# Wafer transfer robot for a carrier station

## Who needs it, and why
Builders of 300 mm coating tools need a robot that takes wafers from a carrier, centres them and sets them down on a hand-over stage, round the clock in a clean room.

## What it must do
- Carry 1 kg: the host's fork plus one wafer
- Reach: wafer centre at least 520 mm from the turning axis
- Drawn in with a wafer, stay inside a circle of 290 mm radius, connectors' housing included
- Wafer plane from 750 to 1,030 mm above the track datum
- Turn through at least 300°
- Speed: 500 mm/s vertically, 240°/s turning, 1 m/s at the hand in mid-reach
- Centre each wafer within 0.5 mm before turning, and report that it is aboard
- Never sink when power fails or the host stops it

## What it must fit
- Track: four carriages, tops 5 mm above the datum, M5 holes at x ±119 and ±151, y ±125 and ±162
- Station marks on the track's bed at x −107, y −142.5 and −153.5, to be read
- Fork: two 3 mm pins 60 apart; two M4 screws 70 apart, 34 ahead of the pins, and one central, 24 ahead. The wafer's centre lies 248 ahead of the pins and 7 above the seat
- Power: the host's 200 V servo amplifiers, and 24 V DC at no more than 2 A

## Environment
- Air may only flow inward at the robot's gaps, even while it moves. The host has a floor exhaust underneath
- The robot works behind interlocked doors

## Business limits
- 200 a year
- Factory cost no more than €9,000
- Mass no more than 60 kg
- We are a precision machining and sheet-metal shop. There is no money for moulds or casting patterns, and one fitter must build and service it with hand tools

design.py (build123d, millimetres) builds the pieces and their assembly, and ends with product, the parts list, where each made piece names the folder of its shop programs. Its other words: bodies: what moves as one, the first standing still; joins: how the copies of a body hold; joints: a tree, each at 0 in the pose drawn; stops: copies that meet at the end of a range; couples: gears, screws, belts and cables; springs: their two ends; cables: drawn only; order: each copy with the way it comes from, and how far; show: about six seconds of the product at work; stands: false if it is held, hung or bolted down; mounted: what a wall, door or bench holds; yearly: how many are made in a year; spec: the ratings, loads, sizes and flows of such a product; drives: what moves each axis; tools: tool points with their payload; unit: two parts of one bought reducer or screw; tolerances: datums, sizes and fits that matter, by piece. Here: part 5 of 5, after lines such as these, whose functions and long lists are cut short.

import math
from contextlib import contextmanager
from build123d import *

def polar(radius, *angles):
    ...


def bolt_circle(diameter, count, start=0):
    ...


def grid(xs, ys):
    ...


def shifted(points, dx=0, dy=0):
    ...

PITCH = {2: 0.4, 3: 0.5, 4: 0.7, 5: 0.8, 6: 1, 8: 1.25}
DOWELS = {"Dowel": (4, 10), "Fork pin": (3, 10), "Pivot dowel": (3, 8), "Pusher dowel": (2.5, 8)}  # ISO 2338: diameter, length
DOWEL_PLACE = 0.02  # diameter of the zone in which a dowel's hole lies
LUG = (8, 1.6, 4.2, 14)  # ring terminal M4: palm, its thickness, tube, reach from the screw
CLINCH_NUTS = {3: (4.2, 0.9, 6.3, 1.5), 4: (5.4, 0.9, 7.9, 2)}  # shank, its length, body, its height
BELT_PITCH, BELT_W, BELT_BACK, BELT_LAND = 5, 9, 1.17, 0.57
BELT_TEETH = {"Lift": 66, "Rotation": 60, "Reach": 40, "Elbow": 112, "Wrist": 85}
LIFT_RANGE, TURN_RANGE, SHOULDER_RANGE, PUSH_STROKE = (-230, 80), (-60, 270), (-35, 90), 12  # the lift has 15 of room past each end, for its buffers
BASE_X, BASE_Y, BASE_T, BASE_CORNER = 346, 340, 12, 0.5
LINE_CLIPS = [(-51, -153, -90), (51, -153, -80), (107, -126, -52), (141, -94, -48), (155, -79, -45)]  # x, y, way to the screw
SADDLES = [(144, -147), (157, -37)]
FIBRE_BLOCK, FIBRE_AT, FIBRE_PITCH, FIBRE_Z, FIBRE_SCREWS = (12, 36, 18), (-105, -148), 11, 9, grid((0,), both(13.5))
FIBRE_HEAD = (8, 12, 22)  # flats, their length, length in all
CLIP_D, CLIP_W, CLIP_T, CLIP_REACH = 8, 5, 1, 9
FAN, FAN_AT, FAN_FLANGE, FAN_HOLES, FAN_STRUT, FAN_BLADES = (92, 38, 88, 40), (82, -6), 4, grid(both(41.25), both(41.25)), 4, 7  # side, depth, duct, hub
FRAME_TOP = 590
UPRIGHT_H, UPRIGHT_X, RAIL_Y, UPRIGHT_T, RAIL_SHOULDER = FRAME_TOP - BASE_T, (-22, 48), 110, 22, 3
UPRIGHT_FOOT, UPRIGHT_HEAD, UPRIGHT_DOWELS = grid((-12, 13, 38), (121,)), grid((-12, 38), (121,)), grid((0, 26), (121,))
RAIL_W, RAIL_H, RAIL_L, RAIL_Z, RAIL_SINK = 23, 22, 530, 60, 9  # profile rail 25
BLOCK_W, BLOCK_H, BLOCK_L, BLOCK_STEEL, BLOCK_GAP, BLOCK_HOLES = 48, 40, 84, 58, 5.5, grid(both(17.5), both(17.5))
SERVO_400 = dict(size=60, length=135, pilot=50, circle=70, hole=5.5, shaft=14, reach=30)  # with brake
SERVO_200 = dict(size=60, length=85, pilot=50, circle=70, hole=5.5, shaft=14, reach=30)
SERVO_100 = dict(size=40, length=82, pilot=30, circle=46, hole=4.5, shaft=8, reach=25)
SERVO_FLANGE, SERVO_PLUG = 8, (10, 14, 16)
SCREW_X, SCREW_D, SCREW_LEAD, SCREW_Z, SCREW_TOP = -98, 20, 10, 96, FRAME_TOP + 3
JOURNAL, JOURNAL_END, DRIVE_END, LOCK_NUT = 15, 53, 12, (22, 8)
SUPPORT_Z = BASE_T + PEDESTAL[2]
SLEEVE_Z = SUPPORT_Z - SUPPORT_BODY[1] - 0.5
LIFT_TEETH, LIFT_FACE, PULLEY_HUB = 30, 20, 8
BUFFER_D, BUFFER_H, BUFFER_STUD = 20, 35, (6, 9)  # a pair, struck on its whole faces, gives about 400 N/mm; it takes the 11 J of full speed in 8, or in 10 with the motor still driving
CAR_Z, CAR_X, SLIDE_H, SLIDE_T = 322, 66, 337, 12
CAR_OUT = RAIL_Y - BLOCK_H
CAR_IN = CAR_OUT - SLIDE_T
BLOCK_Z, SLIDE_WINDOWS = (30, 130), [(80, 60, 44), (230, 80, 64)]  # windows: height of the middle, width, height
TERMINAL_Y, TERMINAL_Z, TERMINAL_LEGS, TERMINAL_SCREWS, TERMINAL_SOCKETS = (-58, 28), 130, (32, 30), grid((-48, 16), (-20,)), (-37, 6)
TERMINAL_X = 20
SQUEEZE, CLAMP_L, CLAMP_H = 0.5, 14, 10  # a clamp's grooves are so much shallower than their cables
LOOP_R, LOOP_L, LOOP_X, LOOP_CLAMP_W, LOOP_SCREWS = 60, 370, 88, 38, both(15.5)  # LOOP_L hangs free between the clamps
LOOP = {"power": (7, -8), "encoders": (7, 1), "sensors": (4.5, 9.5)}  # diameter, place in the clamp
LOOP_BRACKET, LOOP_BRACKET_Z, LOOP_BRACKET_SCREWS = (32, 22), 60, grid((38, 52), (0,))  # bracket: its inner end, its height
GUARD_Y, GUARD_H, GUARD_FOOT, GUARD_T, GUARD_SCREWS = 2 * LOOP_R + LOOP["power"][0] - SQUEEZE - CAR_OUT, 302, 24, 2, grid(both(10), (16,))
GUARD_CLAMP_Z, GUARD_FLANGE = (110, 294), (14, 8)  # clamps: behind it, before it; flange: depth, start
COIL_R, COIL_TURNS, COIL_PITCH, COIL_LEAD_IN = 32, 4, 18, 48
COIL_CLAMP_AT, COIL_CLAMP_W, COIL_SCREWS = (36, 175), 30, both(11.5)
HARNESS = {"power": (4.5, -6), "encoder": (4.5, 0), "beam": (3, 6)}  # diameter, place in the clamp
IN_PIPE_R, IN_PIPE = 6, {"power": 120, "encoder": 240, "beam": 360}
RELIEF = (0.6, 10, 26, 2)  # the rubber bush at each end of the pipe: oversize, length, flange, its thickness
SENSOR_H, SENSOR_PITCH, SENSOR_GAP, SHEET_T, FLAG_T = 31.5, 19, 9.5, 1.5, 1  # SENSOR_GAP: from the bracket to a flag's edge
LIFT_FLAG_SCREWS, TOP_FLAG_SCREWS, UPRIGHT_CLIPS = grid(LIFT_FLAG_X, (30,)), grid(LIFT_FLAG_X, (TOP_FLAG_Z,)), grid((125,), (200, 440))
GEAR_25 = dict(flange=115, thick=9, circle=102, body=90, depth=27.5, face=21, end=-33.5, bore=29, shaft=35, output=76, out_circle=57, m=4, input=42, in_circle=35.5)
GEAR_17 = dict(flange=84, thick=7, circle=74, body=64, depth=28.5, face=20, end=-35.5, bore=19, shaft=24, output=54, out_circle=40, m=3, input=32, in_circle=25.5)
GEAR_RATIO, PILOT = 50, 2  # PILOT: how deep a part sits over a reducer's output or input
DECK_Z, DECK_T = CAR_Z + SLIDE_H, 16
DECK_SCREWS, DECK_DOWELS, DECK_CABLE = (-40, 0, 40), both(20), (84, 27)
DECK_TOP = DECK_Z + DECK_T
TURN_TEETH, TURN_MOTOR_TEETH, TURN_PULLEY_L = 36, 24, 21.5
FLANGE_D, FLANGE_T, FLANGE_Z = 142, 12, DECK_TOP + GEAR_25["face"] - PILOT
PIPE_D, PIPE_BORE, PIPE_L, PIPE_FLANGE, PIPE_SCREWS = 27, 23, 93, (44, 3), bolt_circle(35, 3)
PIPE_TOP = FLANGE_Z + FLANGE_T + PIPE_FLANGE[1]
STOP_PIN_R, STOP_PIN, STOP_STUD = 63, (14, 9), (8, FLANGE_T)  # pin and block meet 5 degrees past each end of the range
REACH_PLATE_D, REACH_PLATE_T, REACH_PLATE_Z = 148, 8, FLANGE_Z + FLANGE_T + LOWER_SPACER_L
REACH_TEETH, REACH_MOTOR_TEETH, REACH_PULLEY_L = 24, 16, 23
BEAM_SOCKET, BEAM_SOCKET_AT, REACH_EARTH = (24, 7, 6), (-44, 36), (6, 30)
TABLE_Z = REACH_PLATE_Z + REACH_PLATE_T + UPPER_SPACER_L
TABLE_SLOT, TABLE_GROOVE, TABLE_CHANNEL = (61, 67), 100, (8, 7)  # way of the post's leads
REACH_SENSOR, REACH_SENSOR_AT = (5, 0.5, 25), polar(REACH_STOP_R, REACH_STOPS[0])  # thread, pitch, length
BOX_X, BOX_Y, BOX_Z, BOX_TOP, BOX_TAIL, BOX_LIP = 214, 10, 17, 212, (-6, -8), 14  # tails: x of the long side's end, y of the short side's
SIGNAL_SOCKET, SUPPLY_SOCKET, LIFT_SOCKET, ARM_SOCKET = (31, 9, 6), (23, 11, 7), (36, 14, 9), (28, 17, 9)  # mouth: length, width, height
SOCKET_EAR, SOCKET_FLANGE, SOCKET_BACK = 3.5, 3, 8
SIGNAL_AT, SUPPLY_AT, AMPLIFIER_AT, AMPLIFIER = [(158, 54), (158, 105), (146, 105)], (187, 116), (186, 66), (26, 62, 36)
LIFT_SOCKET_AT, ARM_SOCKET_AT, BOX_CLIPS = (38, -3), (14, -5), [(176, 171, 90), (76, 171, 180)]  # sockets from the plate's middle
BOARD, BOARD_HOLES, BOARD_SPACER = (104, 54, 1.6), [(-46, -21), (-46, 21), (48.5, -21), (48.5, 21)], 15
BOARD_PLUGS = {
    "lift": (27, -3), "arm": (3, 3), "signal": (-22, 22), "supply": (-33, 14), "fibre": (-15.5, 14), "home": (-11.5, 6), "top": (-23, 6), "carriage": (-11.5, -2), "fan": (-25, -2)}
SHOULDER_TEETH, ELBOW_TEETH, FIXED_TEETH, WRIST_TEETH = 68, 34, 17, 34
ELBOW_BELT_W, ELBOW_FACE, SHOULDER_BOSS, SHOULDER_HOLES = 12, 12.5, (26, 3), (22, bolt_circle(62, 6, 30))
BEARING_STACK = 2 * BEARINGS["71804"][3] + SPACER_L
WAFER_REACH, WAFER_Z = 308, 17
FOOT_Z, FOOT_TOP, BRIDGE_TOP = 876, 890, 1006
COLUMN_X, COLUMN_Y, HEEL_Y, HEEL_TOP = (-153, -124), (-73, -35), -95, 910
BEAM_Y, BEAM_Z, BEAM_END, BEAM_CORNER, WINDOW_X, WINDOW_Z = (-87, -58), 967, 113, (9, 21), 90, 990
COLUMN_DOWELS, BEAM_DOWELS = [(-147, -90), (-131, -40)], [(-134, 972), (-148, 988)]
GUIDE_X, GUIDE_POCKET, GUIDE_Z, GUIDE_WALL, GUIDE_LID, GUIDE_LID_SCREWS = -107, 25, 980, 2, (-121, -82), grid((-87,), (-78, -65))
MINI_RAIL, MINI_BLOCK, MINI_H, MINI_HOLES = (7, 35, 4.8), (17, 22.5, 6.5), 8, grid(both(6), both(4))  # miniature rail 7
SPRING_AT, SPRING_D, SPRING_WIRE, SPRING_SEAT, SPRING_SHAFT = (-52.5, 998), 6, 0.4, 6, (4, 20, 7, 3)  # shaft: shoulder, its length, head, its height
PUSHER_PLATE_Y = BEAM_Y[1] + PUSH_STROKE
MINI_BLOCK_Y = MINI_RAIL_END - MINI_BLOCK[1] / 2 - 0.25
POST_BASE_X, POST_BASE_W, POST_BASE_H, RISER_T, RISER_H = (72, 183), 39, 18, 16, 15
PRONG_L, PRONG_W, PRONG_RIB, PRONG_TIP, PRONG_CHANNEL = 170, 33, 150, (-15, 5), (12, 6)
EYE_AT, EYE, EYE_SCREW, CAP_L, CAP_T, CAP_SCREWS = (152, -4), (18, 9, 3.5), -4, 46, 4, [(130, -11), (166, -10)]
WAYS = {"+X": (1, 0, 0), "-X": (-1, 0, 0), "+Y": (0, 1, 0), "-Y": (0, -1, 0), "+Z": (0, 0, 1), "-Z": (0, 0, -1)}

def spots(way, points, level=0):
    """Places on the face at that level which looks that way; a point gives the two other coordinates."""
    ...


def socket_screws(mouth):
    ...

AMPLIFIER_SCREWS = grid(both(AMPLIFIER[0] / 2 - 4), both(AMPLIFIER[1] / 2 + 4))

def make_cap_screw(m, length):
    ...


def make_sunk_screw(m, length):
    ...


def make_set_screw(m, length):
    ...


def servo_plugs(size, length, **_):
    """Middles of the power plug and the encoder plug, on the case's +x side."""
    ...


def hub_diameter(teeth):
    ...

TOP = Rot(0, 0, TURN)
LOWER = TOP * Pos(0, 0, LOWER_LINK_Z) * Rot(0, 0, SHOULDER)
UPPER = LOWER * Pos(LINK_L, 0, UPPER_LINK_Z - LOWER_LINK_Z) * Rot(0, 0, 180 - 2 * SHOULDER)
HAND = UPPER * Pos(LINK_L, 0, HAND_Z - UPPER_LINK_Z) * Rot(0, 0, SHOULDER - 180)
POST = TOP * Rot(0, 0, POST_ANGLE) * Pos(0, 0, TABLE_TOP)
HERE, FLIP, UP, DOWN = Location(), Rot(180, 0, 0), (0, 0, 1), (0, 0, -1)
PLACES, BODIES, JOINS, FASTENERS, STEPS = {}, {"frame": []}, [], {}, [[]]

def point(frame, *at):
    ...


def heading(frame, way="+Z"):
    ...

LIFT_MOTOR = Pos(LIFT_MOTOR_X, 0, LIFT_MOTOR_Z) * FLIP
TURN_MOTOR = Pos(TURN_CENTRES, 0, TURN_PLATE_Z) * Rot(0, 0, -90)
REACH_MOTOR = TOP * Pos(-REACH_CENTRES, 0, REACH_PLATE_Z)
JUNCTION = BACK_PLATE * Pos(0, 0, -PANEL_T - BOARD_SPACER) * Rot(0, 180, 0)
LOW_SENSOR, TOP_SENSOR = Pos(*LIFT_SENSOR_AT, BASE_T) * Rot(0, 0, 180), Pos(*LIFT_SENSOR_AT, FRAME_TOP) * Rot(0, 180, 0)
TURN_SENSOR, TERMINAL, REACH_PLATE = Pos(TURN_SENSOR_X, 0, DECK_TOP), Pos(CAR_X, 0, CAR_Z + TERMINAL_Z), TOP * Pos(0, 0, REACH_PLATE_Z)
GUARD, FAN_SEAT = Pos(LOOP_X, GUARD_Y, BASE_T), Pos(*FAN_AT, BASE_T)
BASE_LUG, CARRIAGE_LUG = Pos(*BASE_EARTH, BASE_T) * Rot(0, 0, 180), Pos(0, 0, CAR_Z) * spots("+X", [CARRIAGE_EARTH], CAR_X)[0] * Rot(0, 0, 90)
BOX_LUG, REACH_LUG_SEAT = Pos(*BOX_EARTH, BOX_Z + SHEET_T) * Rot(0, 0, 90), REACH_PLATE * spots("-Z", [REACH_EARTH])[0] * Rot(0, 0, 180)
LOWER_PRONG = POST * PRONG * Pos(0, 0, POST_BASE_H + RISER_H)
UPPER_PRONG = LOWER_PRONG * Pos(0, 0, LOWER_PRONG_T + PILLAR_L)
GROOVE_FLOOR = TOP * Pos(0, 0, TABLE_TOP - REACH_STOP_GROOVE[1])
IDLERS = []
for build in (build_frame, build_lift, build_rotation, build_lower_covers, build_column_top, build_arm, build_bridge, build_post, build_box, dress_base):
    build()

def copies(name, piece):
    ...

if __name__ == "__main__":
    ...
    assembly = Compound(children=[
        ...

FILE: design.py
        *copies("Cap screw M3x10", make_cap_screw(3, 10)),  # Cap screw M3x10
        *copies("Cap screw M3x12", make_cap_screw(3, 12)),  # Cap screw M3x12
        *copies("Cap screw M3x14", make_cap_screw(3, 14)),  # Cap screw M3x14
        *copies("Cap screw M3x16", make_cap_screw(3, 16)),  # Cap screw M3x16
        *copies("Cap screw M3x18", make_cap_screw(3, 18)),  # Cap screw M3x18
        *copies("Cap screw M3x20", make_cap_screw(3, 20)),  # Cap screw M3x20
        *copies("Cap screw M3x25", make_cap_screw(3, 25)),  # Cap screw M3x25
        *copies("Cap screw M4x8", make_cap_screw(4, 8)),  # Cap screw M4x8
        *copies("Cap screw M4x10", make_cap_screw(4, 10)),  # Cap screw M4x10
        *copies("Cap screw M4x12", make_cap_screw(4, 12)),  # Cap screw M4x12
        *copies("Cap screw M4x14", make_cap_screw(4, 14)),  # Cap screw M4x14
        *copies("Cap screw M4x20", make_cap_screw(4, 20)),  # Cap screw M4x20
        *copies("Cap screw M4x25", make_cap_screw(4, 25)),  # Cap screw M4x25
        *copies("Cap screw M4x45", make_cap_screw(4, 45)),  # Cap screw M4x45
        *copies("Cap screw M5x16", make_cap_screw(5, 16)),  # Cap screw M5x16
        *copies("Cap screw M5x20", make_cap_screw(5, 20)),  # Cap screw M5x20
        *copies("Cap screw M6x12", make_cap_screw(6, 12)),  # Cap screw M6x12
        *copies("Cap screw M6x16", make_cap_screw(6, 16)),  # Cap screw M6x16
        *copies("Cap screw M6x18", make_cap_screw(6, 18)),  # Cap screw M6x18
        *copies("Cap screw M6x20", make_cap_screw(6, 20)),  # Cap screw M6x20
        *copies("Cap screw M6x25", make_cap_screw(6, 25)),  # Cap screw M6x25
        *copies("Set screw M3x3", make_set_screw(3, 3)),  # Set screw M3x3
        *copies("Set screw M5x6", make_set_screw(5, 6)),  # Set screw M5x6
        *copies("Set screw M5x8", make_set_screw(5, 8)),  # Set screw M5x8
        *copies("Sunk screw M3x6", make_sunk_screw(3, 6)),  # Sunk screw M3x6
        *copies("Sunk screw M3x8", make_sunk_screw(3, 8)),  # Sunk screw M3x8
        *copies("Sunk screw M3x10", make_sunk_screw(3, 10)),  # Sunk screw M3x10
        *copies("Sunk screw M4x10", make_sunk_screw(4, 10)),  # Sunk screw M4x10
        *copies("Sunk screw M4x16", make_sunk_screw(4, 16)),  # Sunk screw M4x16
        *copies("Sunk screw M4x20", make_sunk_screw(4, 20)),  # Sunk screw M4x20
        *copies("Sunk screw M5x16", make_sunk_screw(5, 16)),  # Sunk screw M5x16
    ])


# ---- Product ---------------------------------------------------------------------------------------------------
ALUMINIUM, SHEET, STAINLESS, BAR = "aluminium 6061-T6", "aluminium 5052-H32", "stainless steel 304", "stainless steel 303"

MADE = {
    (ALUMINIUM, "anodised aluminium"): [
        "Base plate", "Rail upright", "Rear upright", "Support ring", "Screw pedestal", "Motor base", "Adjuster block", "Nut housing", "Slide plate", "Side plate", "Striker plate",
        "Rotation base", "Rotation motor plate", "Rotation pulley", "Reach pulley", "Rotation flange", "Reach plate", "Top ring", "Turntable", "Fixing block",
        "Fixing bracket", "Lower link", "Upper link", "Lower lid", "Upper lid", "Elbow pulley", "Elbow hub", "Wrist hub", "Arm end plate", "Fork base",
        "Fork holder", "Bridge foot", "Bridge column", "Bridge beam", "Guide block", "Pusher plate", "Pusher holder", "Post base", "Lower arm", "Upper arm", "Post", "Sensor cap"],
    ("aluminium 7075-T6", "anodised aluminium"): ["Shoulder pulley"],
    (SHEET, "satin aluminium"): ["Wide upper cover", "Narrow upper cover", "Seam strip", "Box side cover", "Hatch side cover", "Hatch", "Guide lid"],
    (BAR, "stainless steel"): [
        "Motor post", "Ring post", "Lower spacer", "Upper spacer", "Hatch stud", "Box stud", "Idler pin", "Stopper block", "Shoulder axle", "Elbow post", "Wrist post",
        "Inner spacer", "Outer spacer", "End washer", "Fibre block", "Reach motor slide", "Elbow idler pin", "Tension cam", "Aiming cam"],
    (STAINLESS, "stainless steel"): [
        "Sensor bracket", "Lift flag", "Top flag", "Rotation flag", "Cable guard", "Loop bracket", "Terminal bracket", "Tensioner", "Wrist tensioner", "Box cover", "Box panel",
        "Connector plate", "Duct cover", "Prong cover", "Nut plate"],
    ("acetal (POM)", "black plastic"): ["Cable clamp", "Coil clamp", "Cable pipe"],
    ("acetal (POM)", "#6b5230 plastic"): ["Left pusher", "Right pusher"],
    ("stainless steel 304", "bright steel"): ["Pusher spring"],
    ("FR4", "green plastic"): ["Junction board"],
}


def threads(places, m, depth, male=False, pitch=None):
    return [{"male": male, "d": m, "pitch": pitch or PITCH[m], "from": point(spot, 0, 0, 0), "to": point(spot, 0, 0, -depth)} for spot in places]


def unit(name, material, finish, grams, tapped=()):
    return {"bought": name, "material": material, "finish": finish, "grams": grams, **({"threads": tapped} if tapped else {})}


def servo_parts(name, words, grams):
    return {f"{name} motor": unit(words, "aluminium", "black paint", grams[0]), f"{name} rotor": unit(words, "steel", "bright steel", grams[1])}


def reducer_parts(name, gear, words, grams):
    return {
        f"{name} reducer": unit(words, "alloy steel", "grey steel", grams[0]),
        f"{name} reducer output": unit(words, "bearing steel", "bright steel", grams[1], threads(spots("+Z", bolt_circle(gear["out_circle"], 12), gear["face"]), gear["m"], 1.5 * gear["m"])),
        f"{name} reducer input": unit(words, "alloy steel", "bright steel", grams[2], threads(spots("-Z", bolt_circle(gear["in_circle"], 6), gear["end"]), 3, 5)),
    }


def pulley_part(teeth, bore, m, grams):
    hub = hub_diameter(teeth) / 2
    return unit(f"timing pulley HTD 5M, {teeth} teeth, bore {bore} with keyway", "aluminium", "aluminium", grams, threads(spots("+X", [(0, PULLEY_HUB / 2)], hub), m, hub - bore / 2))


def belt_part(teeth, kind="", width=BELT_W):
    words = f"timing belt round-tooth 5 mm{kind}, {width} wide, endless, {teeth * BELT_PITCH} long, {teeth} teeth"
    return {**unit(words, "rubber", "black rubber", round(0.017 * width * teeth, 1)), "flexible": True}


def socket_part(mouth, words, grams):
    return unit(words, "PBT-GF30", "black plastic", grams, threads(spots("+Z", socket_screws(mouth)), 2, SOCKET_FLANGE))


BALL_SCREW, SUPPORT = "ball screw and nut 20 x 10, thread 497 long, 10 kN", "screw support unit FK15, paired angular contact bearings"
PIVOT_BEARING = "angular contact ball bearing 71804, 20 x 32 x 7, 25 degrees, of a matched back-to-back pair with 150 N preload"
EXHAUST = "axial fan 92 x 92 x 38, 24 V 20 W, 225 m3/h, 220 Pa"
BOUGHT = {
    **{pin: {"bought": f"ISO2338 {d}x{length}"} for pin, (d, length) in DOWELS.items()},
    "Reach stop pin": unit("hardened dowel pin 8 m6 x 30, steel, ISO 8734", "hardened steel, 60 HRC", "ground steel", 11.8),
    "Reach buffer": unit("urethane bumper block 7 x 16 x 10, 95 Shore A, self-adhesive", "rubber", "black rubber", 1.3),
    "Reach sensor": unit("inductive proximity sensor M5 x 0.5, 25 long, flush, range 1.5 mm, 24 V 10 mA", "stainless steel", "stainless steel", 3,
                         threads([HERE], REACH_SENSOR[0], REACH_SENSOR[2], True, REACH_SENSOR[1])),
    "Sensor nut": {"bought": f"ISO4035 M{REACH_SENSOR[0]}x{REACH_SENSOR[1]}", "finish": "stainless steel"},
    **{f"Thin nut M{m}": {"bought": f"ISO4035 M{m}", "finish": "stainless steel"} for m in (4, 6)},
    **{f"Clinch nut M{m}": {"bought": f"CLINCH M{m}"} for m in CLINCH_NUTS},  # the hardened kind, for stainless sheet
    "Washer M4": {"bought": "ISO7089 M4", "finish": "stainless steel"},
    "Idler shim": unit("shim ring 12 x 18 x 0.5, steel, DIN 988", "steel", "bright steel", 0.555),
    "Hub shim": unit("bearing shim ring 28 x 31.9, stainless, picked from 0.2 to 0.7 in steps of 0.02", "stainless steel", "bright steel", 0.3),
    "Cable bush": unit("flanged plain bush 8 x 10 x 5.5, flange 15, plastic", "PA6", "dark grey plastic", 0.37),
    "Harness bush": unit("slit multi-hole cable bush for a 23 mm hole", "rubber", "black rubber", 6),
    "Earth lug": unit("bare ring terminal 2.5 mm2, M4", "copper", "tin", 1.2),
    "Key 5 mm": unit("parallel key DIN 6885 A 5 x 5 x 18", "steel", "bright steel", 3.3),
    "Key 4 mm": unit("parallel key DIN 6885 A 4 x 4 x 10", "steel", "bright steel", 1.1),
    **{f"Bearing {size} {ring} ring": {"bought": f"BEARING {size}"} for size in ("6201", "6802", "6902") for ring in ("inner", "outer")},
    **{f"Bearing 71804 {ring} ring": unit(PIVOT_BEARING, "bearing steel", "bright steel", grams) for ring, grams in (("inner", 7), ("outer", 11))},
    **{f"Bearing 62201 {ring} ring": unit("deep groove ball bearing 62201-2RS, 12 x 32 x 14", "bearing steel", "bright steel", grams) for ring, grams in (("inner", 14), ("outer", 31))},
    "Lift rail": unit("profile rail 25, 530 long", "bearing steel", "ground steel", 1700),
    "Lift block": unit("carriage for profile rail 25, standard, 26.5 kN", "bearing steel", "ground steel", 510, threads(spots("+Z", BLOCK_HOLES, BLOCK_H), 6, 8)),
    "Pusher rail": unit("profile rail miniature 7, 35 long", "stainless steel", "ground steel", 7.5),
    "Pusher slide": unit("carriage for profile rail miniature 7, standard, 0.98 kN, recirculating balls, light preload", "stainless steel", "ground steel", 10, threads(spots("+Z", MINI_HOLES, MINI_H), 2, 2.8)),
    "Ball screw": unit(BALL_SCREW, "bearing steel", "bright steel", 1355, threads([Pos(0, 0, SLEEVE_Z + 2)], JOURNAL, SLEEVE_Z + 2 - JOURNAL_END, True, 1)),
    "Ball nut": unit(BALL_SCREW, "bearing steel", "grey steel", 340),
    "Support unit": unit(SUPPORT, "steel", "blackened steel", 290),
    "Support rings": unit(SUPPORT, "bearing steel", "bright steel", 80),
    "Lock nut": unit("bearing lock nut M15 x 1", "steel", "blackened steel", 18, threads([Pos(0, 0, LOCK_NUT[1])], JOURNAL, LOCK_NUT[1], pitch=1)),
    "Buffer": unit("urethane buffer 20 x 35, 90 Shore A, stud M6", "rubber", "black rubber", 17, threads([HERE], *BUFFER_STUD, True)),  # urethane on a steel stud
    "Stop pin": unit("stopper pin with urethane sleeve 14 x 9, stud M8", "steel", "black rubber", 11, threads([HERE], *STOP_STUD, True)),
    "Fan": unit(EXHAUST, "PBT-GF30", "black plastic", 130),
    "Fan rotor": unit(EXHAUST, "PBT-GF30", "black plastic", 90),
    **servo_parts("Lift", "AC servo motor 200 V 400 W, 1.27 N m, 3000 rpm, encoder, 24 V holding brake", (1550, 350)),
    **servo_parts("Rotation", "AC servo motor 200 V 200 W, 0.64 N m, 3000 rpm, encoder", (700, 200)),
    **servo_parts("Reach", "AC servo motor 200 V 100 W, 0.32 N m, 3000 rpm, absolute encoder", (410, 90)),
    **reducer_parts("Rotation", GEAR_25, "strain wave reducer, hollow unit 25, 50 to 1, 39 N m, bore 29", (1428, 420, 200)),
    **reducer_parts("Reach", GEAR_17, "strain wave reducer, hollow unit 17, 50 to 1, 16 N m, bore 19", (680, 200, 120)),
    "Screw pulley": pulley_part(LIFT_TEETH, DRIVE_END, 5, 110),
    "Lift motor pulley": pulley_part(LIFT_TEETH, SERVO_400["shaft"], 5, 105),
    "Rotation motor pulley": pulley_part(TURN_MOTOR_TEETH, SERVO_200["shaft"], 5, 45),
    "Reach motor pulley": pulley_part(REACH_MOTOR_TEETH, SERVO_100["shaft"], 3, 19),
    **{f"{name} belt": belt_part(BELT_TEETH[name]) for name in ("Lift", "Rotation", "Reach")},
    **{f"{name} belt": belt_part(BELT_TEETH[name], " 5GT, high torque, low dust", width) for name, width in (("Elbow", ELBOW_BELT_W), ("Wrist", BELT_W))},
    "Spring shaft": unit("shoulder screw 4 x 20, M3", "stainless steel", "stainless steel", 3.1, threads([HERE], 3, 7, True)),
    "Cover standoff": unit("hexagon standoff M4 x 10, male-female", "brass", "nickel", 3.5, threads([HERE], 4, 8, True) + threads([Pos(0, 0, 10)], 4, 8)),
    "Board spacer": unit("hexagon standoff M3 x 15, female", "brass", "nickel", 2.5, threads([Pos(0, 0, BOARD_SPACER)], 3, BOARD_SPACER)),
    "Home sensor": unit("slotted photo sensor 24 V 15 mA, 5 mm slot", "PBT-GF30", "black plastic", 3),
    **{f"Beam {head}": unit(f"flat through-beam photo sensor, {head}, 24 V 10 mA", "PBT-GF30", "black plastic", 2) for head in ("emitter", "receiver")},
    "Fibre amplifier": unit("fibre optic sensor amplifier, 4 channels, 24 V 120 mA", "PC", "light grey plastic", 70, threads(spots("+Z", AMPLIFIER_SCREWS), 3, 5)),
    "Fibre head": unit("side-view reflective fibre optic head, shank 4 with a flat, range 40 mm", "brass", "nickel", 5),
    "Signal socket": socket_part(SIGNAL_SOCKET, "keyed panel socket, 26 poles, 50 V 1 A", 7),
    "Beam socket": socket_part(BEAM_SOCKET, "keyed panel socket for three plugs of 3 poles, 50 V 1 A", 3),
    "Supply socket": socket_part(SUPPLY_SOCKET, "keyed panel socket, 4 poles, 250 V 5 A", 5),
    "Lift socket": socket_part(LIFT_SOCKET, "keyed panel socket, 4 poles, 250 V 15 A", 9),
    "Arm socket": socket_part(ARM_SOCKET, "keyed panel socket, 8 poles, 250 V 15 A", 9),
    "Line clip": unit("nylon P-clip 8, 6 wide, M3", "PA6", "white plastic", 0.6),
    "Cable saddle": unit("screw-down cable saddle", "PA6", "black plastic", 3),
}


def laid(body, d, *corners):
    """A cable's way on one body: straight runs from corner to corner, joined by bends of over three diameters."""
    points = [Vector(corner) for corner in corners]
    ways = [(b - a).normalized() for a, b in zip(points, points[1:])]
    through = [(points[0], ways[0])]
    for corner, before, after in zip(points[1:], ways, ways[1:]):
        reach = 3.2 * d * math.tan(math.radians(before.get_angle(after)) / 2)
        through += [(corner - before * reach, before), (corner + after * reach, after)]
    return [[body, [round(v, 2) for v in at], [round(v, 3) for v in way]] for at, way in through + [(points[-1], ways[-1])]]


def cable(d, *legs, finish="black rubber"):
    return {"d": d, "finish": finish, "through": [spot for body, *corners in legs for spot in laid(body, d, *corners)]}


def from_board(plug, y, height=12):
    """Out of a plug on the junction board, as far as y."""
    x, start, z = point(JUNCTION, *BOARD_PLUGS[plug], BOARD[2] + height)
    return [(x, start, z), (x, y, z)]


def into_plug(motor, sizes, plug, z):
    """Up from z into a motor's power plug (0) or encoder plug (1)."""
    x, y, middle = point(motor, *servo_plugs(**sizes)[plug])
    return [(x, y, z), (x, y, middle - SERVO_PLUG[2] / 2)]


def from_terminal(which, along, z):
    at = (CAR_X + TERMINAL_X, TERMINAL_SOCKETS[which] + along)
    return [(*at, CAR_Z + TERMINAL_Z + 2), (*at, z)]


def hanging_loop(name, start, level, *end):
    """From the box, up the guard's back and over it, down round the bight, and on from the carriage's clamp to the terminal."""
    # The bight keeps its radius and travels half the stroke, from 71 to 226 above the floor
    d, x = LOOP[name][0], LOOP_X + LOOP[name][1]
    sunk, bend, top, fixed, clamp = (d - SQUEEZE) / 2, 3.3 * d, BASE_T + GUARD_H, BASE_T + GUARD_CLAMP_Z[1], CAR_Z + LOOP_BRACKET_Z
    back, face, moving = GUARD_Y + GUARD_T + sunk, GUARD_Y - sunk, sunk - CAR_OUT
    rise = [(start[-1][0], back, level), (x, back, level), (x, back, 150), (x, face + 2 * bend, 260), (x, face + 2 * bend, top + bend), (x, face, top + bend)]
    line = cable(d, ("frame", *start, *rise, (x, face, fixed - CLAMP_L)))
    bight = Pos(x, (face + moving) / 2, (fixed + clamp - CLAMP_L - LOOP_L + math.pi * LOOP_R) / 2)
    for body, angle in (("frame", 0), ("frame", 90), ("carriage", 180)):
        spot = bight * Rot(-angle, 0, 0)
        line["through"].append([body, point(spot, 0, LOOP_R - SQUEEZE, 0), heading(spot, "-Z")])
    line["through"] += laid("carriage", d, (x, moving, clamp - CLAMP_L), (x, moving, end[0][2]), *end[1:])
    return line


def coiled(name, start, *rest):
    """From the terminal through the coil's clamp, up the coil and through the pipe."""
    (d, lift), leave = HARNESS[name], 215
    y, z, (at,) = (d - SQUEEZE) / 2 - CAR_IN, CAR_Z + COIL_CLAMP_AT[1] + lift, polar(IN_PIPE_R, IN_PIPE[name])
    line = cable(d, ("carriage", *start, (start[-1][0], y, z), (0, y, z), (*polar(COIL_R, leave)[0], z)))
    climb = PIPE_TOP - PIPE_L - RELIEF[3] - COIL_LEAD_IN - z
    steps = 4 * COIL_TURNS
    for k in range(1, steps + 1):
        angle = leave - 360 * climb / COIL_PITCH * k / steps
        way = Vector(*polar(math.tau * COIL_R, angle - 90)[0], COIL_PITCH).normalized()
        line["through"].append(["carriage", point(HERE, *polar(COIL_R, angle)[0], z + climb * k / steps), [round(v, 3) for v in way]])
    inward = Vector(*polar(1, IN_PIPE[name] - 192)[0], 0.45).normalized()  # it spirals in to the pipe's mouth
    line["through"].append(["carriage", point(TOP, *polar(3 * IN_PIPE_R, IN_PIPE[name] - 15)[0], z + climb + 0.6 * COIL_LEAD_IN), [round(v, 3) for v in inward]])
    line["through"] += laid("turntable", d, point(TOP, *at, PIPE_TOP - PIPE_L - RELIEF[3]), point(TOP, *at, PIPE_TOP + 14), *rest)
    return line


def from_beam_socket(plug):
    return [point(REACH_PLATE, BEAM_SOCKET_AT[0] + plug * BEAM_SOCKET[0] / 3, BEAM_SOCKET_AT[1], z) for z in (2, REACH_PLATE_T + 14)]


def prong_lead(side, *rest):
    """Emitter's or receiver's lead. Its small plug passes the post, the post base's duct and the turntable's slot."""
    y, bend, level = side * 1.6, POST_BASE_X[1] - 5, POST_BASE_H + RISER_H + PRONG_CHANNEL[1] / 2
    way = from_beam_socket(-1 if side > 0 else 0)
    way += [point(POST, *at) for at in ((sum(TABLE_SLOT) / 2, y, -34), (sum(TABLE_SLOT) / 2, y, -3.5), (86, y, -3.5), (104, y - 2.9, 5), (bend, y - 2.9, 5), (bend, y - 2.9, level))]
    return cable(2.5, ("turntable", *way, *rest), finish="grey rubber")


def along_prong(under):
    eye_x, eye_y, level = EYE_AT[0] - EYE[0] / 2, EYE_AT[1], PRONG_CHANNEL[1] - EYE[2] / 2
    return [point(under, *at) for at in ((eye_x - 26, 2.5, level), (eye_x - 10, eye_y + 1, level), (eye_x, eye_y + 1, level))]


def light_guide(side):
    off, start = 1.8 * side, (AMPLIFIER_AT[0] + 3 * side, AMPLIFIER_AT[1] - 24)
    x, z = BASE_X / 2 - 8 + off, (BASE_T + BOX_Z) / 2
    line = cable(3.5, ("frame", (*start, BOX_TOP - AMPLIFIER[2]), (*start, 160), (x, 26, 130), (x, 26, z), (x, 6, z)), finish="yellow plastic")
    holds = [Pos(SADDLES[1][0] + 17.5, SADDLES[1][1], BASE_T + 7)] + [Pos(x, y, BASE_T + CLIP_T + CLIP_D / 2) * Rot(0, 0, way) for x, y, way in LINE_CLIPS[::-1]]
    line["through"] += [["frame", point(hold, off, 0, 0), heading(hold, "-Y")] for hold in holds]
    line["through"].append(["frame", [FIBRE_AT[0] + FIBRE_BLOCK[0] / 2 + FIBRE_HEAD[2], FIBRE_AT[1] - side * FIBRE_PITCH / 2, BASE_T + FIBRE_Z], list(WAYS["-X"])])
    return line


def earth_wire(body, lug, *corners):
    return cable(2.8, (body, point(lug, LUG[3], 0, LUG[2] / 2), *corners), finish="green plastic")


UNDER_PANEL, UNDER_TERMINAL = BOX_TOP - SOCKET_BACK, CAR_Z + TERMINAL_Z - SHEET_T - SOCKET_BACK
CLIP_LINE = (UPRIGHT_X[0] - CLIP_T - CLIP_D / 2, UPRIGHT_CLIPS[0][0] - CLIP_REACH)
CABLES = [
    # in the box
    *[cable(5, ("frame", point(JUNCTION, *at, SOCKET_BACK - BOARD_SPACER), point(JUNCTION, *at, 0))) for at in (LIFT_SOCKET_AT, ARM_SOCKET_AT)],
    cable(3.5, ("frame", (*SUPPLY_AT, UNDER_PANEL), (*SUPPLY_AT, 168), (122, 114, 168), *from_board("supply", 106, 7)[::-1])),
    cable(4.5, ("frame", (*SIGNAL_AT[1], UNDER_PANEL), (*SIGNAL_AT[1], 180), (140, 100, 158), *from_board("signal", 102, 7)[::-1])),
    cable(3, ("frame", (*AMPLIFIER_AT, BOX_TOP - AMPLIFIER[2]), (*AMPLIFIER_AT, 152), (135, 88, 140), *from_board("fibre", 100, 7)[::-1])),
    *[light_guide(side) for side in (1, -1)],
    # protective earth, from the power sockets to the base plate, the box, the carriage and the turntable
    earth_wire("frame", BASE_LUG, (135, 100, 14), (135, 118, 40), (154, 135.6, 70), (154, 135.6, 106)),
    earth_wire("frame", BOX_LUG, (196, 128, 20.6), (178, 135.6, 60), (178, 135.6, 108)),
    earth_wire("carriage", CARRIAGE_LUG, (68, -20, 378), (80, -27, 394), (80, -27, UNDER_TERMINAL)),
    earth_wire("turntable", REACH_LUG_SEAT, *[point(REACH_PLATE, *at) for at in ((-21, 30, -2.1), (-24.6, 28, -28.7), (-24.6, 14.5, -28.7))]),
    # lift motor, its encoder, its two sensors and the fan
    cable(6, ("frame", *from_board("lift", 90), (167, 90, 30), (50, 90, 30), (50, 90, 72), (50, 20, 72), *into_plug(LIFT_MOTOR, SERVO_400, 0, 72))),
    cable(4.5, ("frame", (*SIGNAL_AT[2], UNDER_PANEL), (*SIGNAL_AT[2], 190), (132, 74, 170), (132, 74, 42), (40, 80, 42), (36, 62, 64), *into_plug(LIFT_MOTOR, SERVO_400, 1, 64))),
    cable(3, ("frame", *from_board("home", 108, 7), (135, 106, 108), (134, 96, 18), (-55, 96, 18), point(LOW_SENSOR, -2.5, 0, 6), point(LOW_SENSOR, -2.5, 0, SENSOR_H - 3.5))),
    cable(3, ("frame", *from_board("top", 101, 7), (122, 101, 100), (122, 101, 22), (CLIP_LINE[0], 101, 22), (*CLIP_LINE, 50), (*CLIP_LINE, FRAME_TOP - 10),
              *[point(TOP_SENSOR, -2.5, y, z) for y, z in ((22, 10), (0, 10), (0, SENSOR_H - 3.5))])),
    cable(3, ("frame", *from_board("fan", 108, 7), (113, 108, 70), (116, 88, 70), (144, 84, 70), (150, 50, 70), (150, 50, 14.5), point(FAN_SEAT, 0, FAN[0] / 2 + 10, 2.5), point(FAN_SEAT, 0, FAN[0] / 2, 2.5))),
    # the hanging loop
    hanging_loop("power", [*from_board("arm", 82), (190, 61.75, 115)], 30, (0, 0, 404), (81, TERMINAL_SOCKETS[0], 428), (81, TERMINAL_SOCKETS[0], UNDER_TERMINAL)),
    hanging_loop("encoders", [(*SIGNAL_AT[0], UNDER_PANEL), (*SIGNAL_AT[0], 160), (168, 61.75, 100)], 39, (0, 0, 414), (88, 0, 414), (88, 0, UNDER_TERMINAL)),
    hanging_loop("sensors", [*from_board("carriage", 86, 7), (157, 60.5, 90)], 48, (0, 0, 404), (97.5, -5, 404), (87, 14, 422), (87, 14, UNDER_TERMINAL)),
    # rotation motor, its encoder and the home sensor
    cable(5, ("carriage", *from_terminal(0, 5, 480), *into_plug(TURN_MOTOR, SERVO_200, 0, 510))),
    cable(4.5, ("carriage", *from_terminal(1, -11, 472), *into_plug(TURN_MOTOR, SERVO_200, 1, 505))),
    cable(3, ("carriage", *from_terminal(1, 11, 478), (92, 36, 505), (92, 36, 580), (90, 52, 596), (90, 52, 626), (*DECK_CABLE, 648), (*DECK_CABLE, DECK_TOP + SENSOR_H), point(TURN_SENSOR, -2.5, 3.5, SENSOR_H))),
    # reach motor, its encoder and the beam's socket
    coiled("power", from_terminal(0, -8, 468), *into_plug(REACH_MOTOR, SERVO_100, 0, 746)),
    coiled("encoder", [*from_terminal(1, -3, 490), (56, 3, 497)], *into_plug(REACH_MOTOR, SERVO_100, 1, 732)),
    coiled("beam", [*from_terminal(1, 4, 498), (54, 10, 503)], point(TOP, -10, 30, 750), *[point(REACH_PLATE, *BEAM_SOCKET_AT, z) for z in (-40, -SOCKET_BACK)]),
    # the reach sensor, and the through-beam sensor in the prongs
    cable(2.5, ("turntable", *from_beam_socket(1), *[point(GROOVE_FLOOR, *REACH_SENSOR_AT[0], -REACH_SENSOR[2] - drop) for drop in (6, 0)]), finish="grey rubber"),
    prong_lead(-1, point(LOWER_PRONG, 3.7, 2.5, PRONG_CHANNEL[1] / 2), *along_prong(LOWER_PRONG)),
    prong_lead(1, point(LOWER_PRONG, -0.3, 1, PRONG_CHANNEL[1] / 2), point(UPPER_PRONG, 0, 0, 4), *along_prong(UPPER_PRONG)),
]


def dowel_holes(*faces):
    """Blind dowel holes go in pairs, so the drawing holds their places closely."""
    return {"general": "ISO 2768-mK", "features": [{"at": point(spot, 0, 0, -2), "size": "H7", "position": DOWEL_PLACE} for places in faces for spot in places]}


TOLERANCES = {
    "Base plate": dowel_holes(spots("+Z", UPRIGHT_DOWELS, BASE_T)),
    "Rail upright": dowel_holes(spots("-Z", UPRIGHT_DOWELS)),
    "Slide plate": dowel_holes(spots("+Z", grid(DECK_DOWELS, (SLIDE_T / 2,)), SLIDE_H)),
    "Rotation base": dowel_holes(spots("-Z", grid(DECK_DOWELS, (CAR_OUT - SLIDE_T / 2,)))),
    "Bridge foot": dowel_holes(spots("+Z", COLUMN_DOWELS, FOOT_TOP - FOOT_Z)),
    "Bridge column": dowel_holes(spots("-Z", COLUMN_DOWELS), spots("-Y", shifted(BEAM_DOWELS, 0, -FOOT_TOP), COLUMN_Y[0])),
    "Bridge beam": dowel_holes(spots("+Y", shifted(BEAM_DOWELS, 0, -BEAM_Z), COLUMN_Y[0])),
}


def hinge(name, on, at, limits=None, moves=None):
    return {"name": name, "type": "hinge", "on": on, "moves": moves or name, "at": at, "axis": list(UP), **({"range": list(limits)} if limits else {})}


def belted(follows, drive, follower, driver, belt, copy=1, **words):
    return {"follows": follows, "drive": drive, "between": [f"{follower}-1", f"{driver}-1"], "belt": f"{belt} belt-{copy}", **words}


product = {
    "name": "Wafer transfer robot for a carrier station",
    "yearly": 200,
    "pieces": {
        **{name: {"folder": name.lower().replace(" ", "_"), "material": material, "finish": finish} for (material, finish), names in MADE.items() for name in names},
        **BOUGHT,
        **FASTENERS,
    },
    "bodies": BODIES,
    "joins": JOINS,
    "tolerances": TOLERANCES,
    "joints": [
        {"name": "lift", "type": "slide", "on": "frame", "moves": "carriage", "at": [0, RAIL_Y - RAIL_H / 2, CAR_Z + sum(BLOCK_Z) / 2], "axis": list(UP), "range": list(LIFT_RANGE)},
        hinge("lift screw", "frame", [SCREW_X, 0, SUPPORT_Z]),
        hinge("lift rotor", "frame", point(LIFT_MOTOR, 0, 0, 0)),
        hinge("fan", "frame", point(FAN_SEAT, 0, 0, FAN[1] / 2)),
        hinge("rotation", "carriage", [0, 0, FLANGE_Z], TURN_RANGE, "turntable"),
        hinge("rotation input", "carriage", [0, 0, DECK_Z]),
        hinge("rotation rotor", "carriage", point(TURN_MOTOR, 0, 0, 0)),
        hinge("shoulder", "turntable", point(LOWER, 0, 0, 0), SHOULDER_RANGE, "lower link"),
        hinge("reach input", "turntable", [0, 0, TABLE_Z]),
        hinge("reach rotor", "turntable", point(REACH_MOTOR, 0, 0, 0)),
        hinge("elbow", "lower link", point(UPPER, 0, 0, -BEARING_STACK / 2), moves="upper link"),
        hinge("wrist", "upper link", point(HAND, 0, 0, -BEARING_STACK / 2), moves="hand"),
        *[hinge(roller, body, at) for roller, body, at in IDLERS],
        {"name": "pusher", "type": "slide", "on": "turntable", "moves": "pusher", "at": point(TOP, GUIDE_X, MINI_BLOCK_Y, GUIDE_Z + MINI_RAIL[2]), "axis": heading(TOP, "+Y"), "range": [-PUSH_STROKE, 0]},
    ],
    "stops": [
        {"joint": "lift", "at": LIFT_RANGE[0], "between": ["Striker plate-1", "Buffer-1"]},
        {"joint": "lift", "at": LIFT_RANGE[1], "between": ["Nut housing-1", "Buffer-3"]},
        {"joint": "pusher", "at": 0, "between": ["Pusher plate-1", "Spring shaft-1"]},
        {"joint": "pusher", "at": -PUSH_STROKE, "between": ["Pusher plate-1", "Bridge beam-1"]},
    ],
    "springs": [{"copy": "Pusher spring-1", "from": ["turntable", point(TOP, SPRING_AT[0], BEAM_Y[1] - SPRING_SEAT, SPRING_AT[1])], "to": ["pusher", point(TOP, SPRING_AT[0], PUSHER_PLATE_Y, SPRING_AT[1])]}],
    "couples": [
        {"follows": "lift screw", "drive": "lift", "ratio": -360 / SCREW_LEAD, "between": ["Ball screw-1", "Ball nut-1"], "unit": True},
        *[belted("lift rotor", "lift screw", "Lift motor pulley", "Screw pulley", "Lift", copy) for copy in (1, 2)],
        {"follows": "rotation input", "drive": "rotation", "ratio": -GEAR_RATIO, "between": ["Rotation reducer input-1", "Rotation reducer output-1"], "unit": True},
        belted("rotation rotor", "rotation input", "Rotation motor pulley", "Rotation pulley", "Rotation"),
        {"follows": "reach input", "drive": "shoulder", "ratio": -GEAR_RATIO, "between": ["Reach reducer input-1", "Reach reducer output-1"], "unit": True},
        belted("reach rotor", "reach input", "Reach motor pulley", "Reach pulley", "Reach"),
        # Each of the next two driving wheels stands still on the link before, so the joint turns against its drive
        belted("elbow", "shoulder", "Elbow hub", "Shoulder pulley", "Elbow", ratio=-SHOULDER_TEETH / ELBOW_TEETH),
        belted("wrist", "elbow", "Wrist hub", "Elbow pulley", "Wrist", ratio=-FIXED_TEETH / WRIST_TEETH),
    ],
    "drives": [
        {"joint": "lift", "by": ["Lift motor-1", "Lift rotor-1"], "rated": 700, "peak": 2100, "speed": 500, "brake": True},
        {"joint": "rotation", "by": ["Rotation motor-1", "Rotation rotor-1"], "rated": 33, "peak": 98, "speed": 240},
        {"joint": "shoulder", "by": ["Reach motor-1", "Reach rotor-1"], "rated": 16, "peak": 34, "speed": 240},  # the amplifier's current limit holds it to the reducer's peak
    ],
    "tools": [{"on": "Fork base-1", "at": point(HAND, 0, WAFER_REACH, WAFER_Z), "payload_kg": 1}],  # fork and wafer, taken at the wafer's centre
    # Rails, all from the host tool's cabinet:
    #   200 V three-phase from three servo amplifiers: lift 2.6 A (7.8 peak), rotation 1.5 A (4.5), reach 1.1 A (3.3), by the lift and arm sockets (15 A) and the board.
    #   24 V DC at the supply socket, fused 2 A on the board: fan 0.83 A, brake 0.3 A, fibre amplifier 0.12 A, six sensors 0.075 A, two relays 0.02 A.
    #   5 V DC 0.5 A from the amplifiers for the encoders, with the backup battery that keeps the reach encoder's turn count.
    # Lift motor and brake: 6 mm cable from the board. Lift encoder: 4.5 mm cable from the third signal socket. Low and top sensors, fan: a 3 mm lead each from the board.
    # Rotation and reach motors: the loop's power cable from the board to the terminal bracket, then a cable each; their encoders likewise, from the first signal socket.
    # Rotation and reach sensors, emitter and receiver: 24 V and their signals by the loop's sensor cable from the board; the last three plug in on the reach plate.
    # All sensor signals leave by the second signal socket. The low sensor is the lift's home and lower limit, the top sensor its upper limit.
    # The rotation's sensor is its home and both limits: dark, or with a broken lead, it opens the amplifier's overtravel input, which brakes at peak torque.
    # The amplifiers hold each motor's fuse and overload trip. Every power cable has an earth core; base, box, carriage and turntable each have an earth screw on bare metal.
    # The robot works behind the host's interlocked doors. Two relays on the board feed the brake in series. Each coil has one end on 0 V and is switched on its live side:
    # one by the host's stop circuit (supply socket), which also cuts the amplifiers, the other by the lift amplifier's brake output (second signal socket), which conducts only while the servo holds.
    # A stop, servo off, an alarm, a broken wire or a short to 0 V or earth closes the brake. The host reads both contacts back, and does not start with one welded or bridged.
    # The two yellow lines are light guides and carry no current.
    "cables": CABLES,
    "order": STEPS[0],  # screws in pulleys, pivots and whatever else moves go in with thread locker
    "show": [
        {"move": {"lift": -200, "shoulder": -30}, "seconds": 0.9},
        {"move": {"shoulder": 88}, "seconds": 0.9},
        {"move": {"lift": -194}, "seconds": 0.2},
        {"move": {"shoulder": -33.8}, "seconds": 0.9},
        {"move": {"shoulder": -34.7, "pusher": -2.8}, "seconds": 0.2},
        {"move": {"rotation": 180, "lift": 20}, "seconds": 1.3},
        {"move": {"shoulder": -33.8, "pusher": 0}, "seconds": 0.1},
        {"move": {"shoulder": 88}, "seconds": 0.9},
        {"move": {"lift": 14}, "seconds": 0.2},
        {"move": {"shoulder": 0}, "seconds": 0.7},
    ],
    "stands": False,
    "mounted": ["Base plate-1"],
    "spec": {"grams": 52000},
}
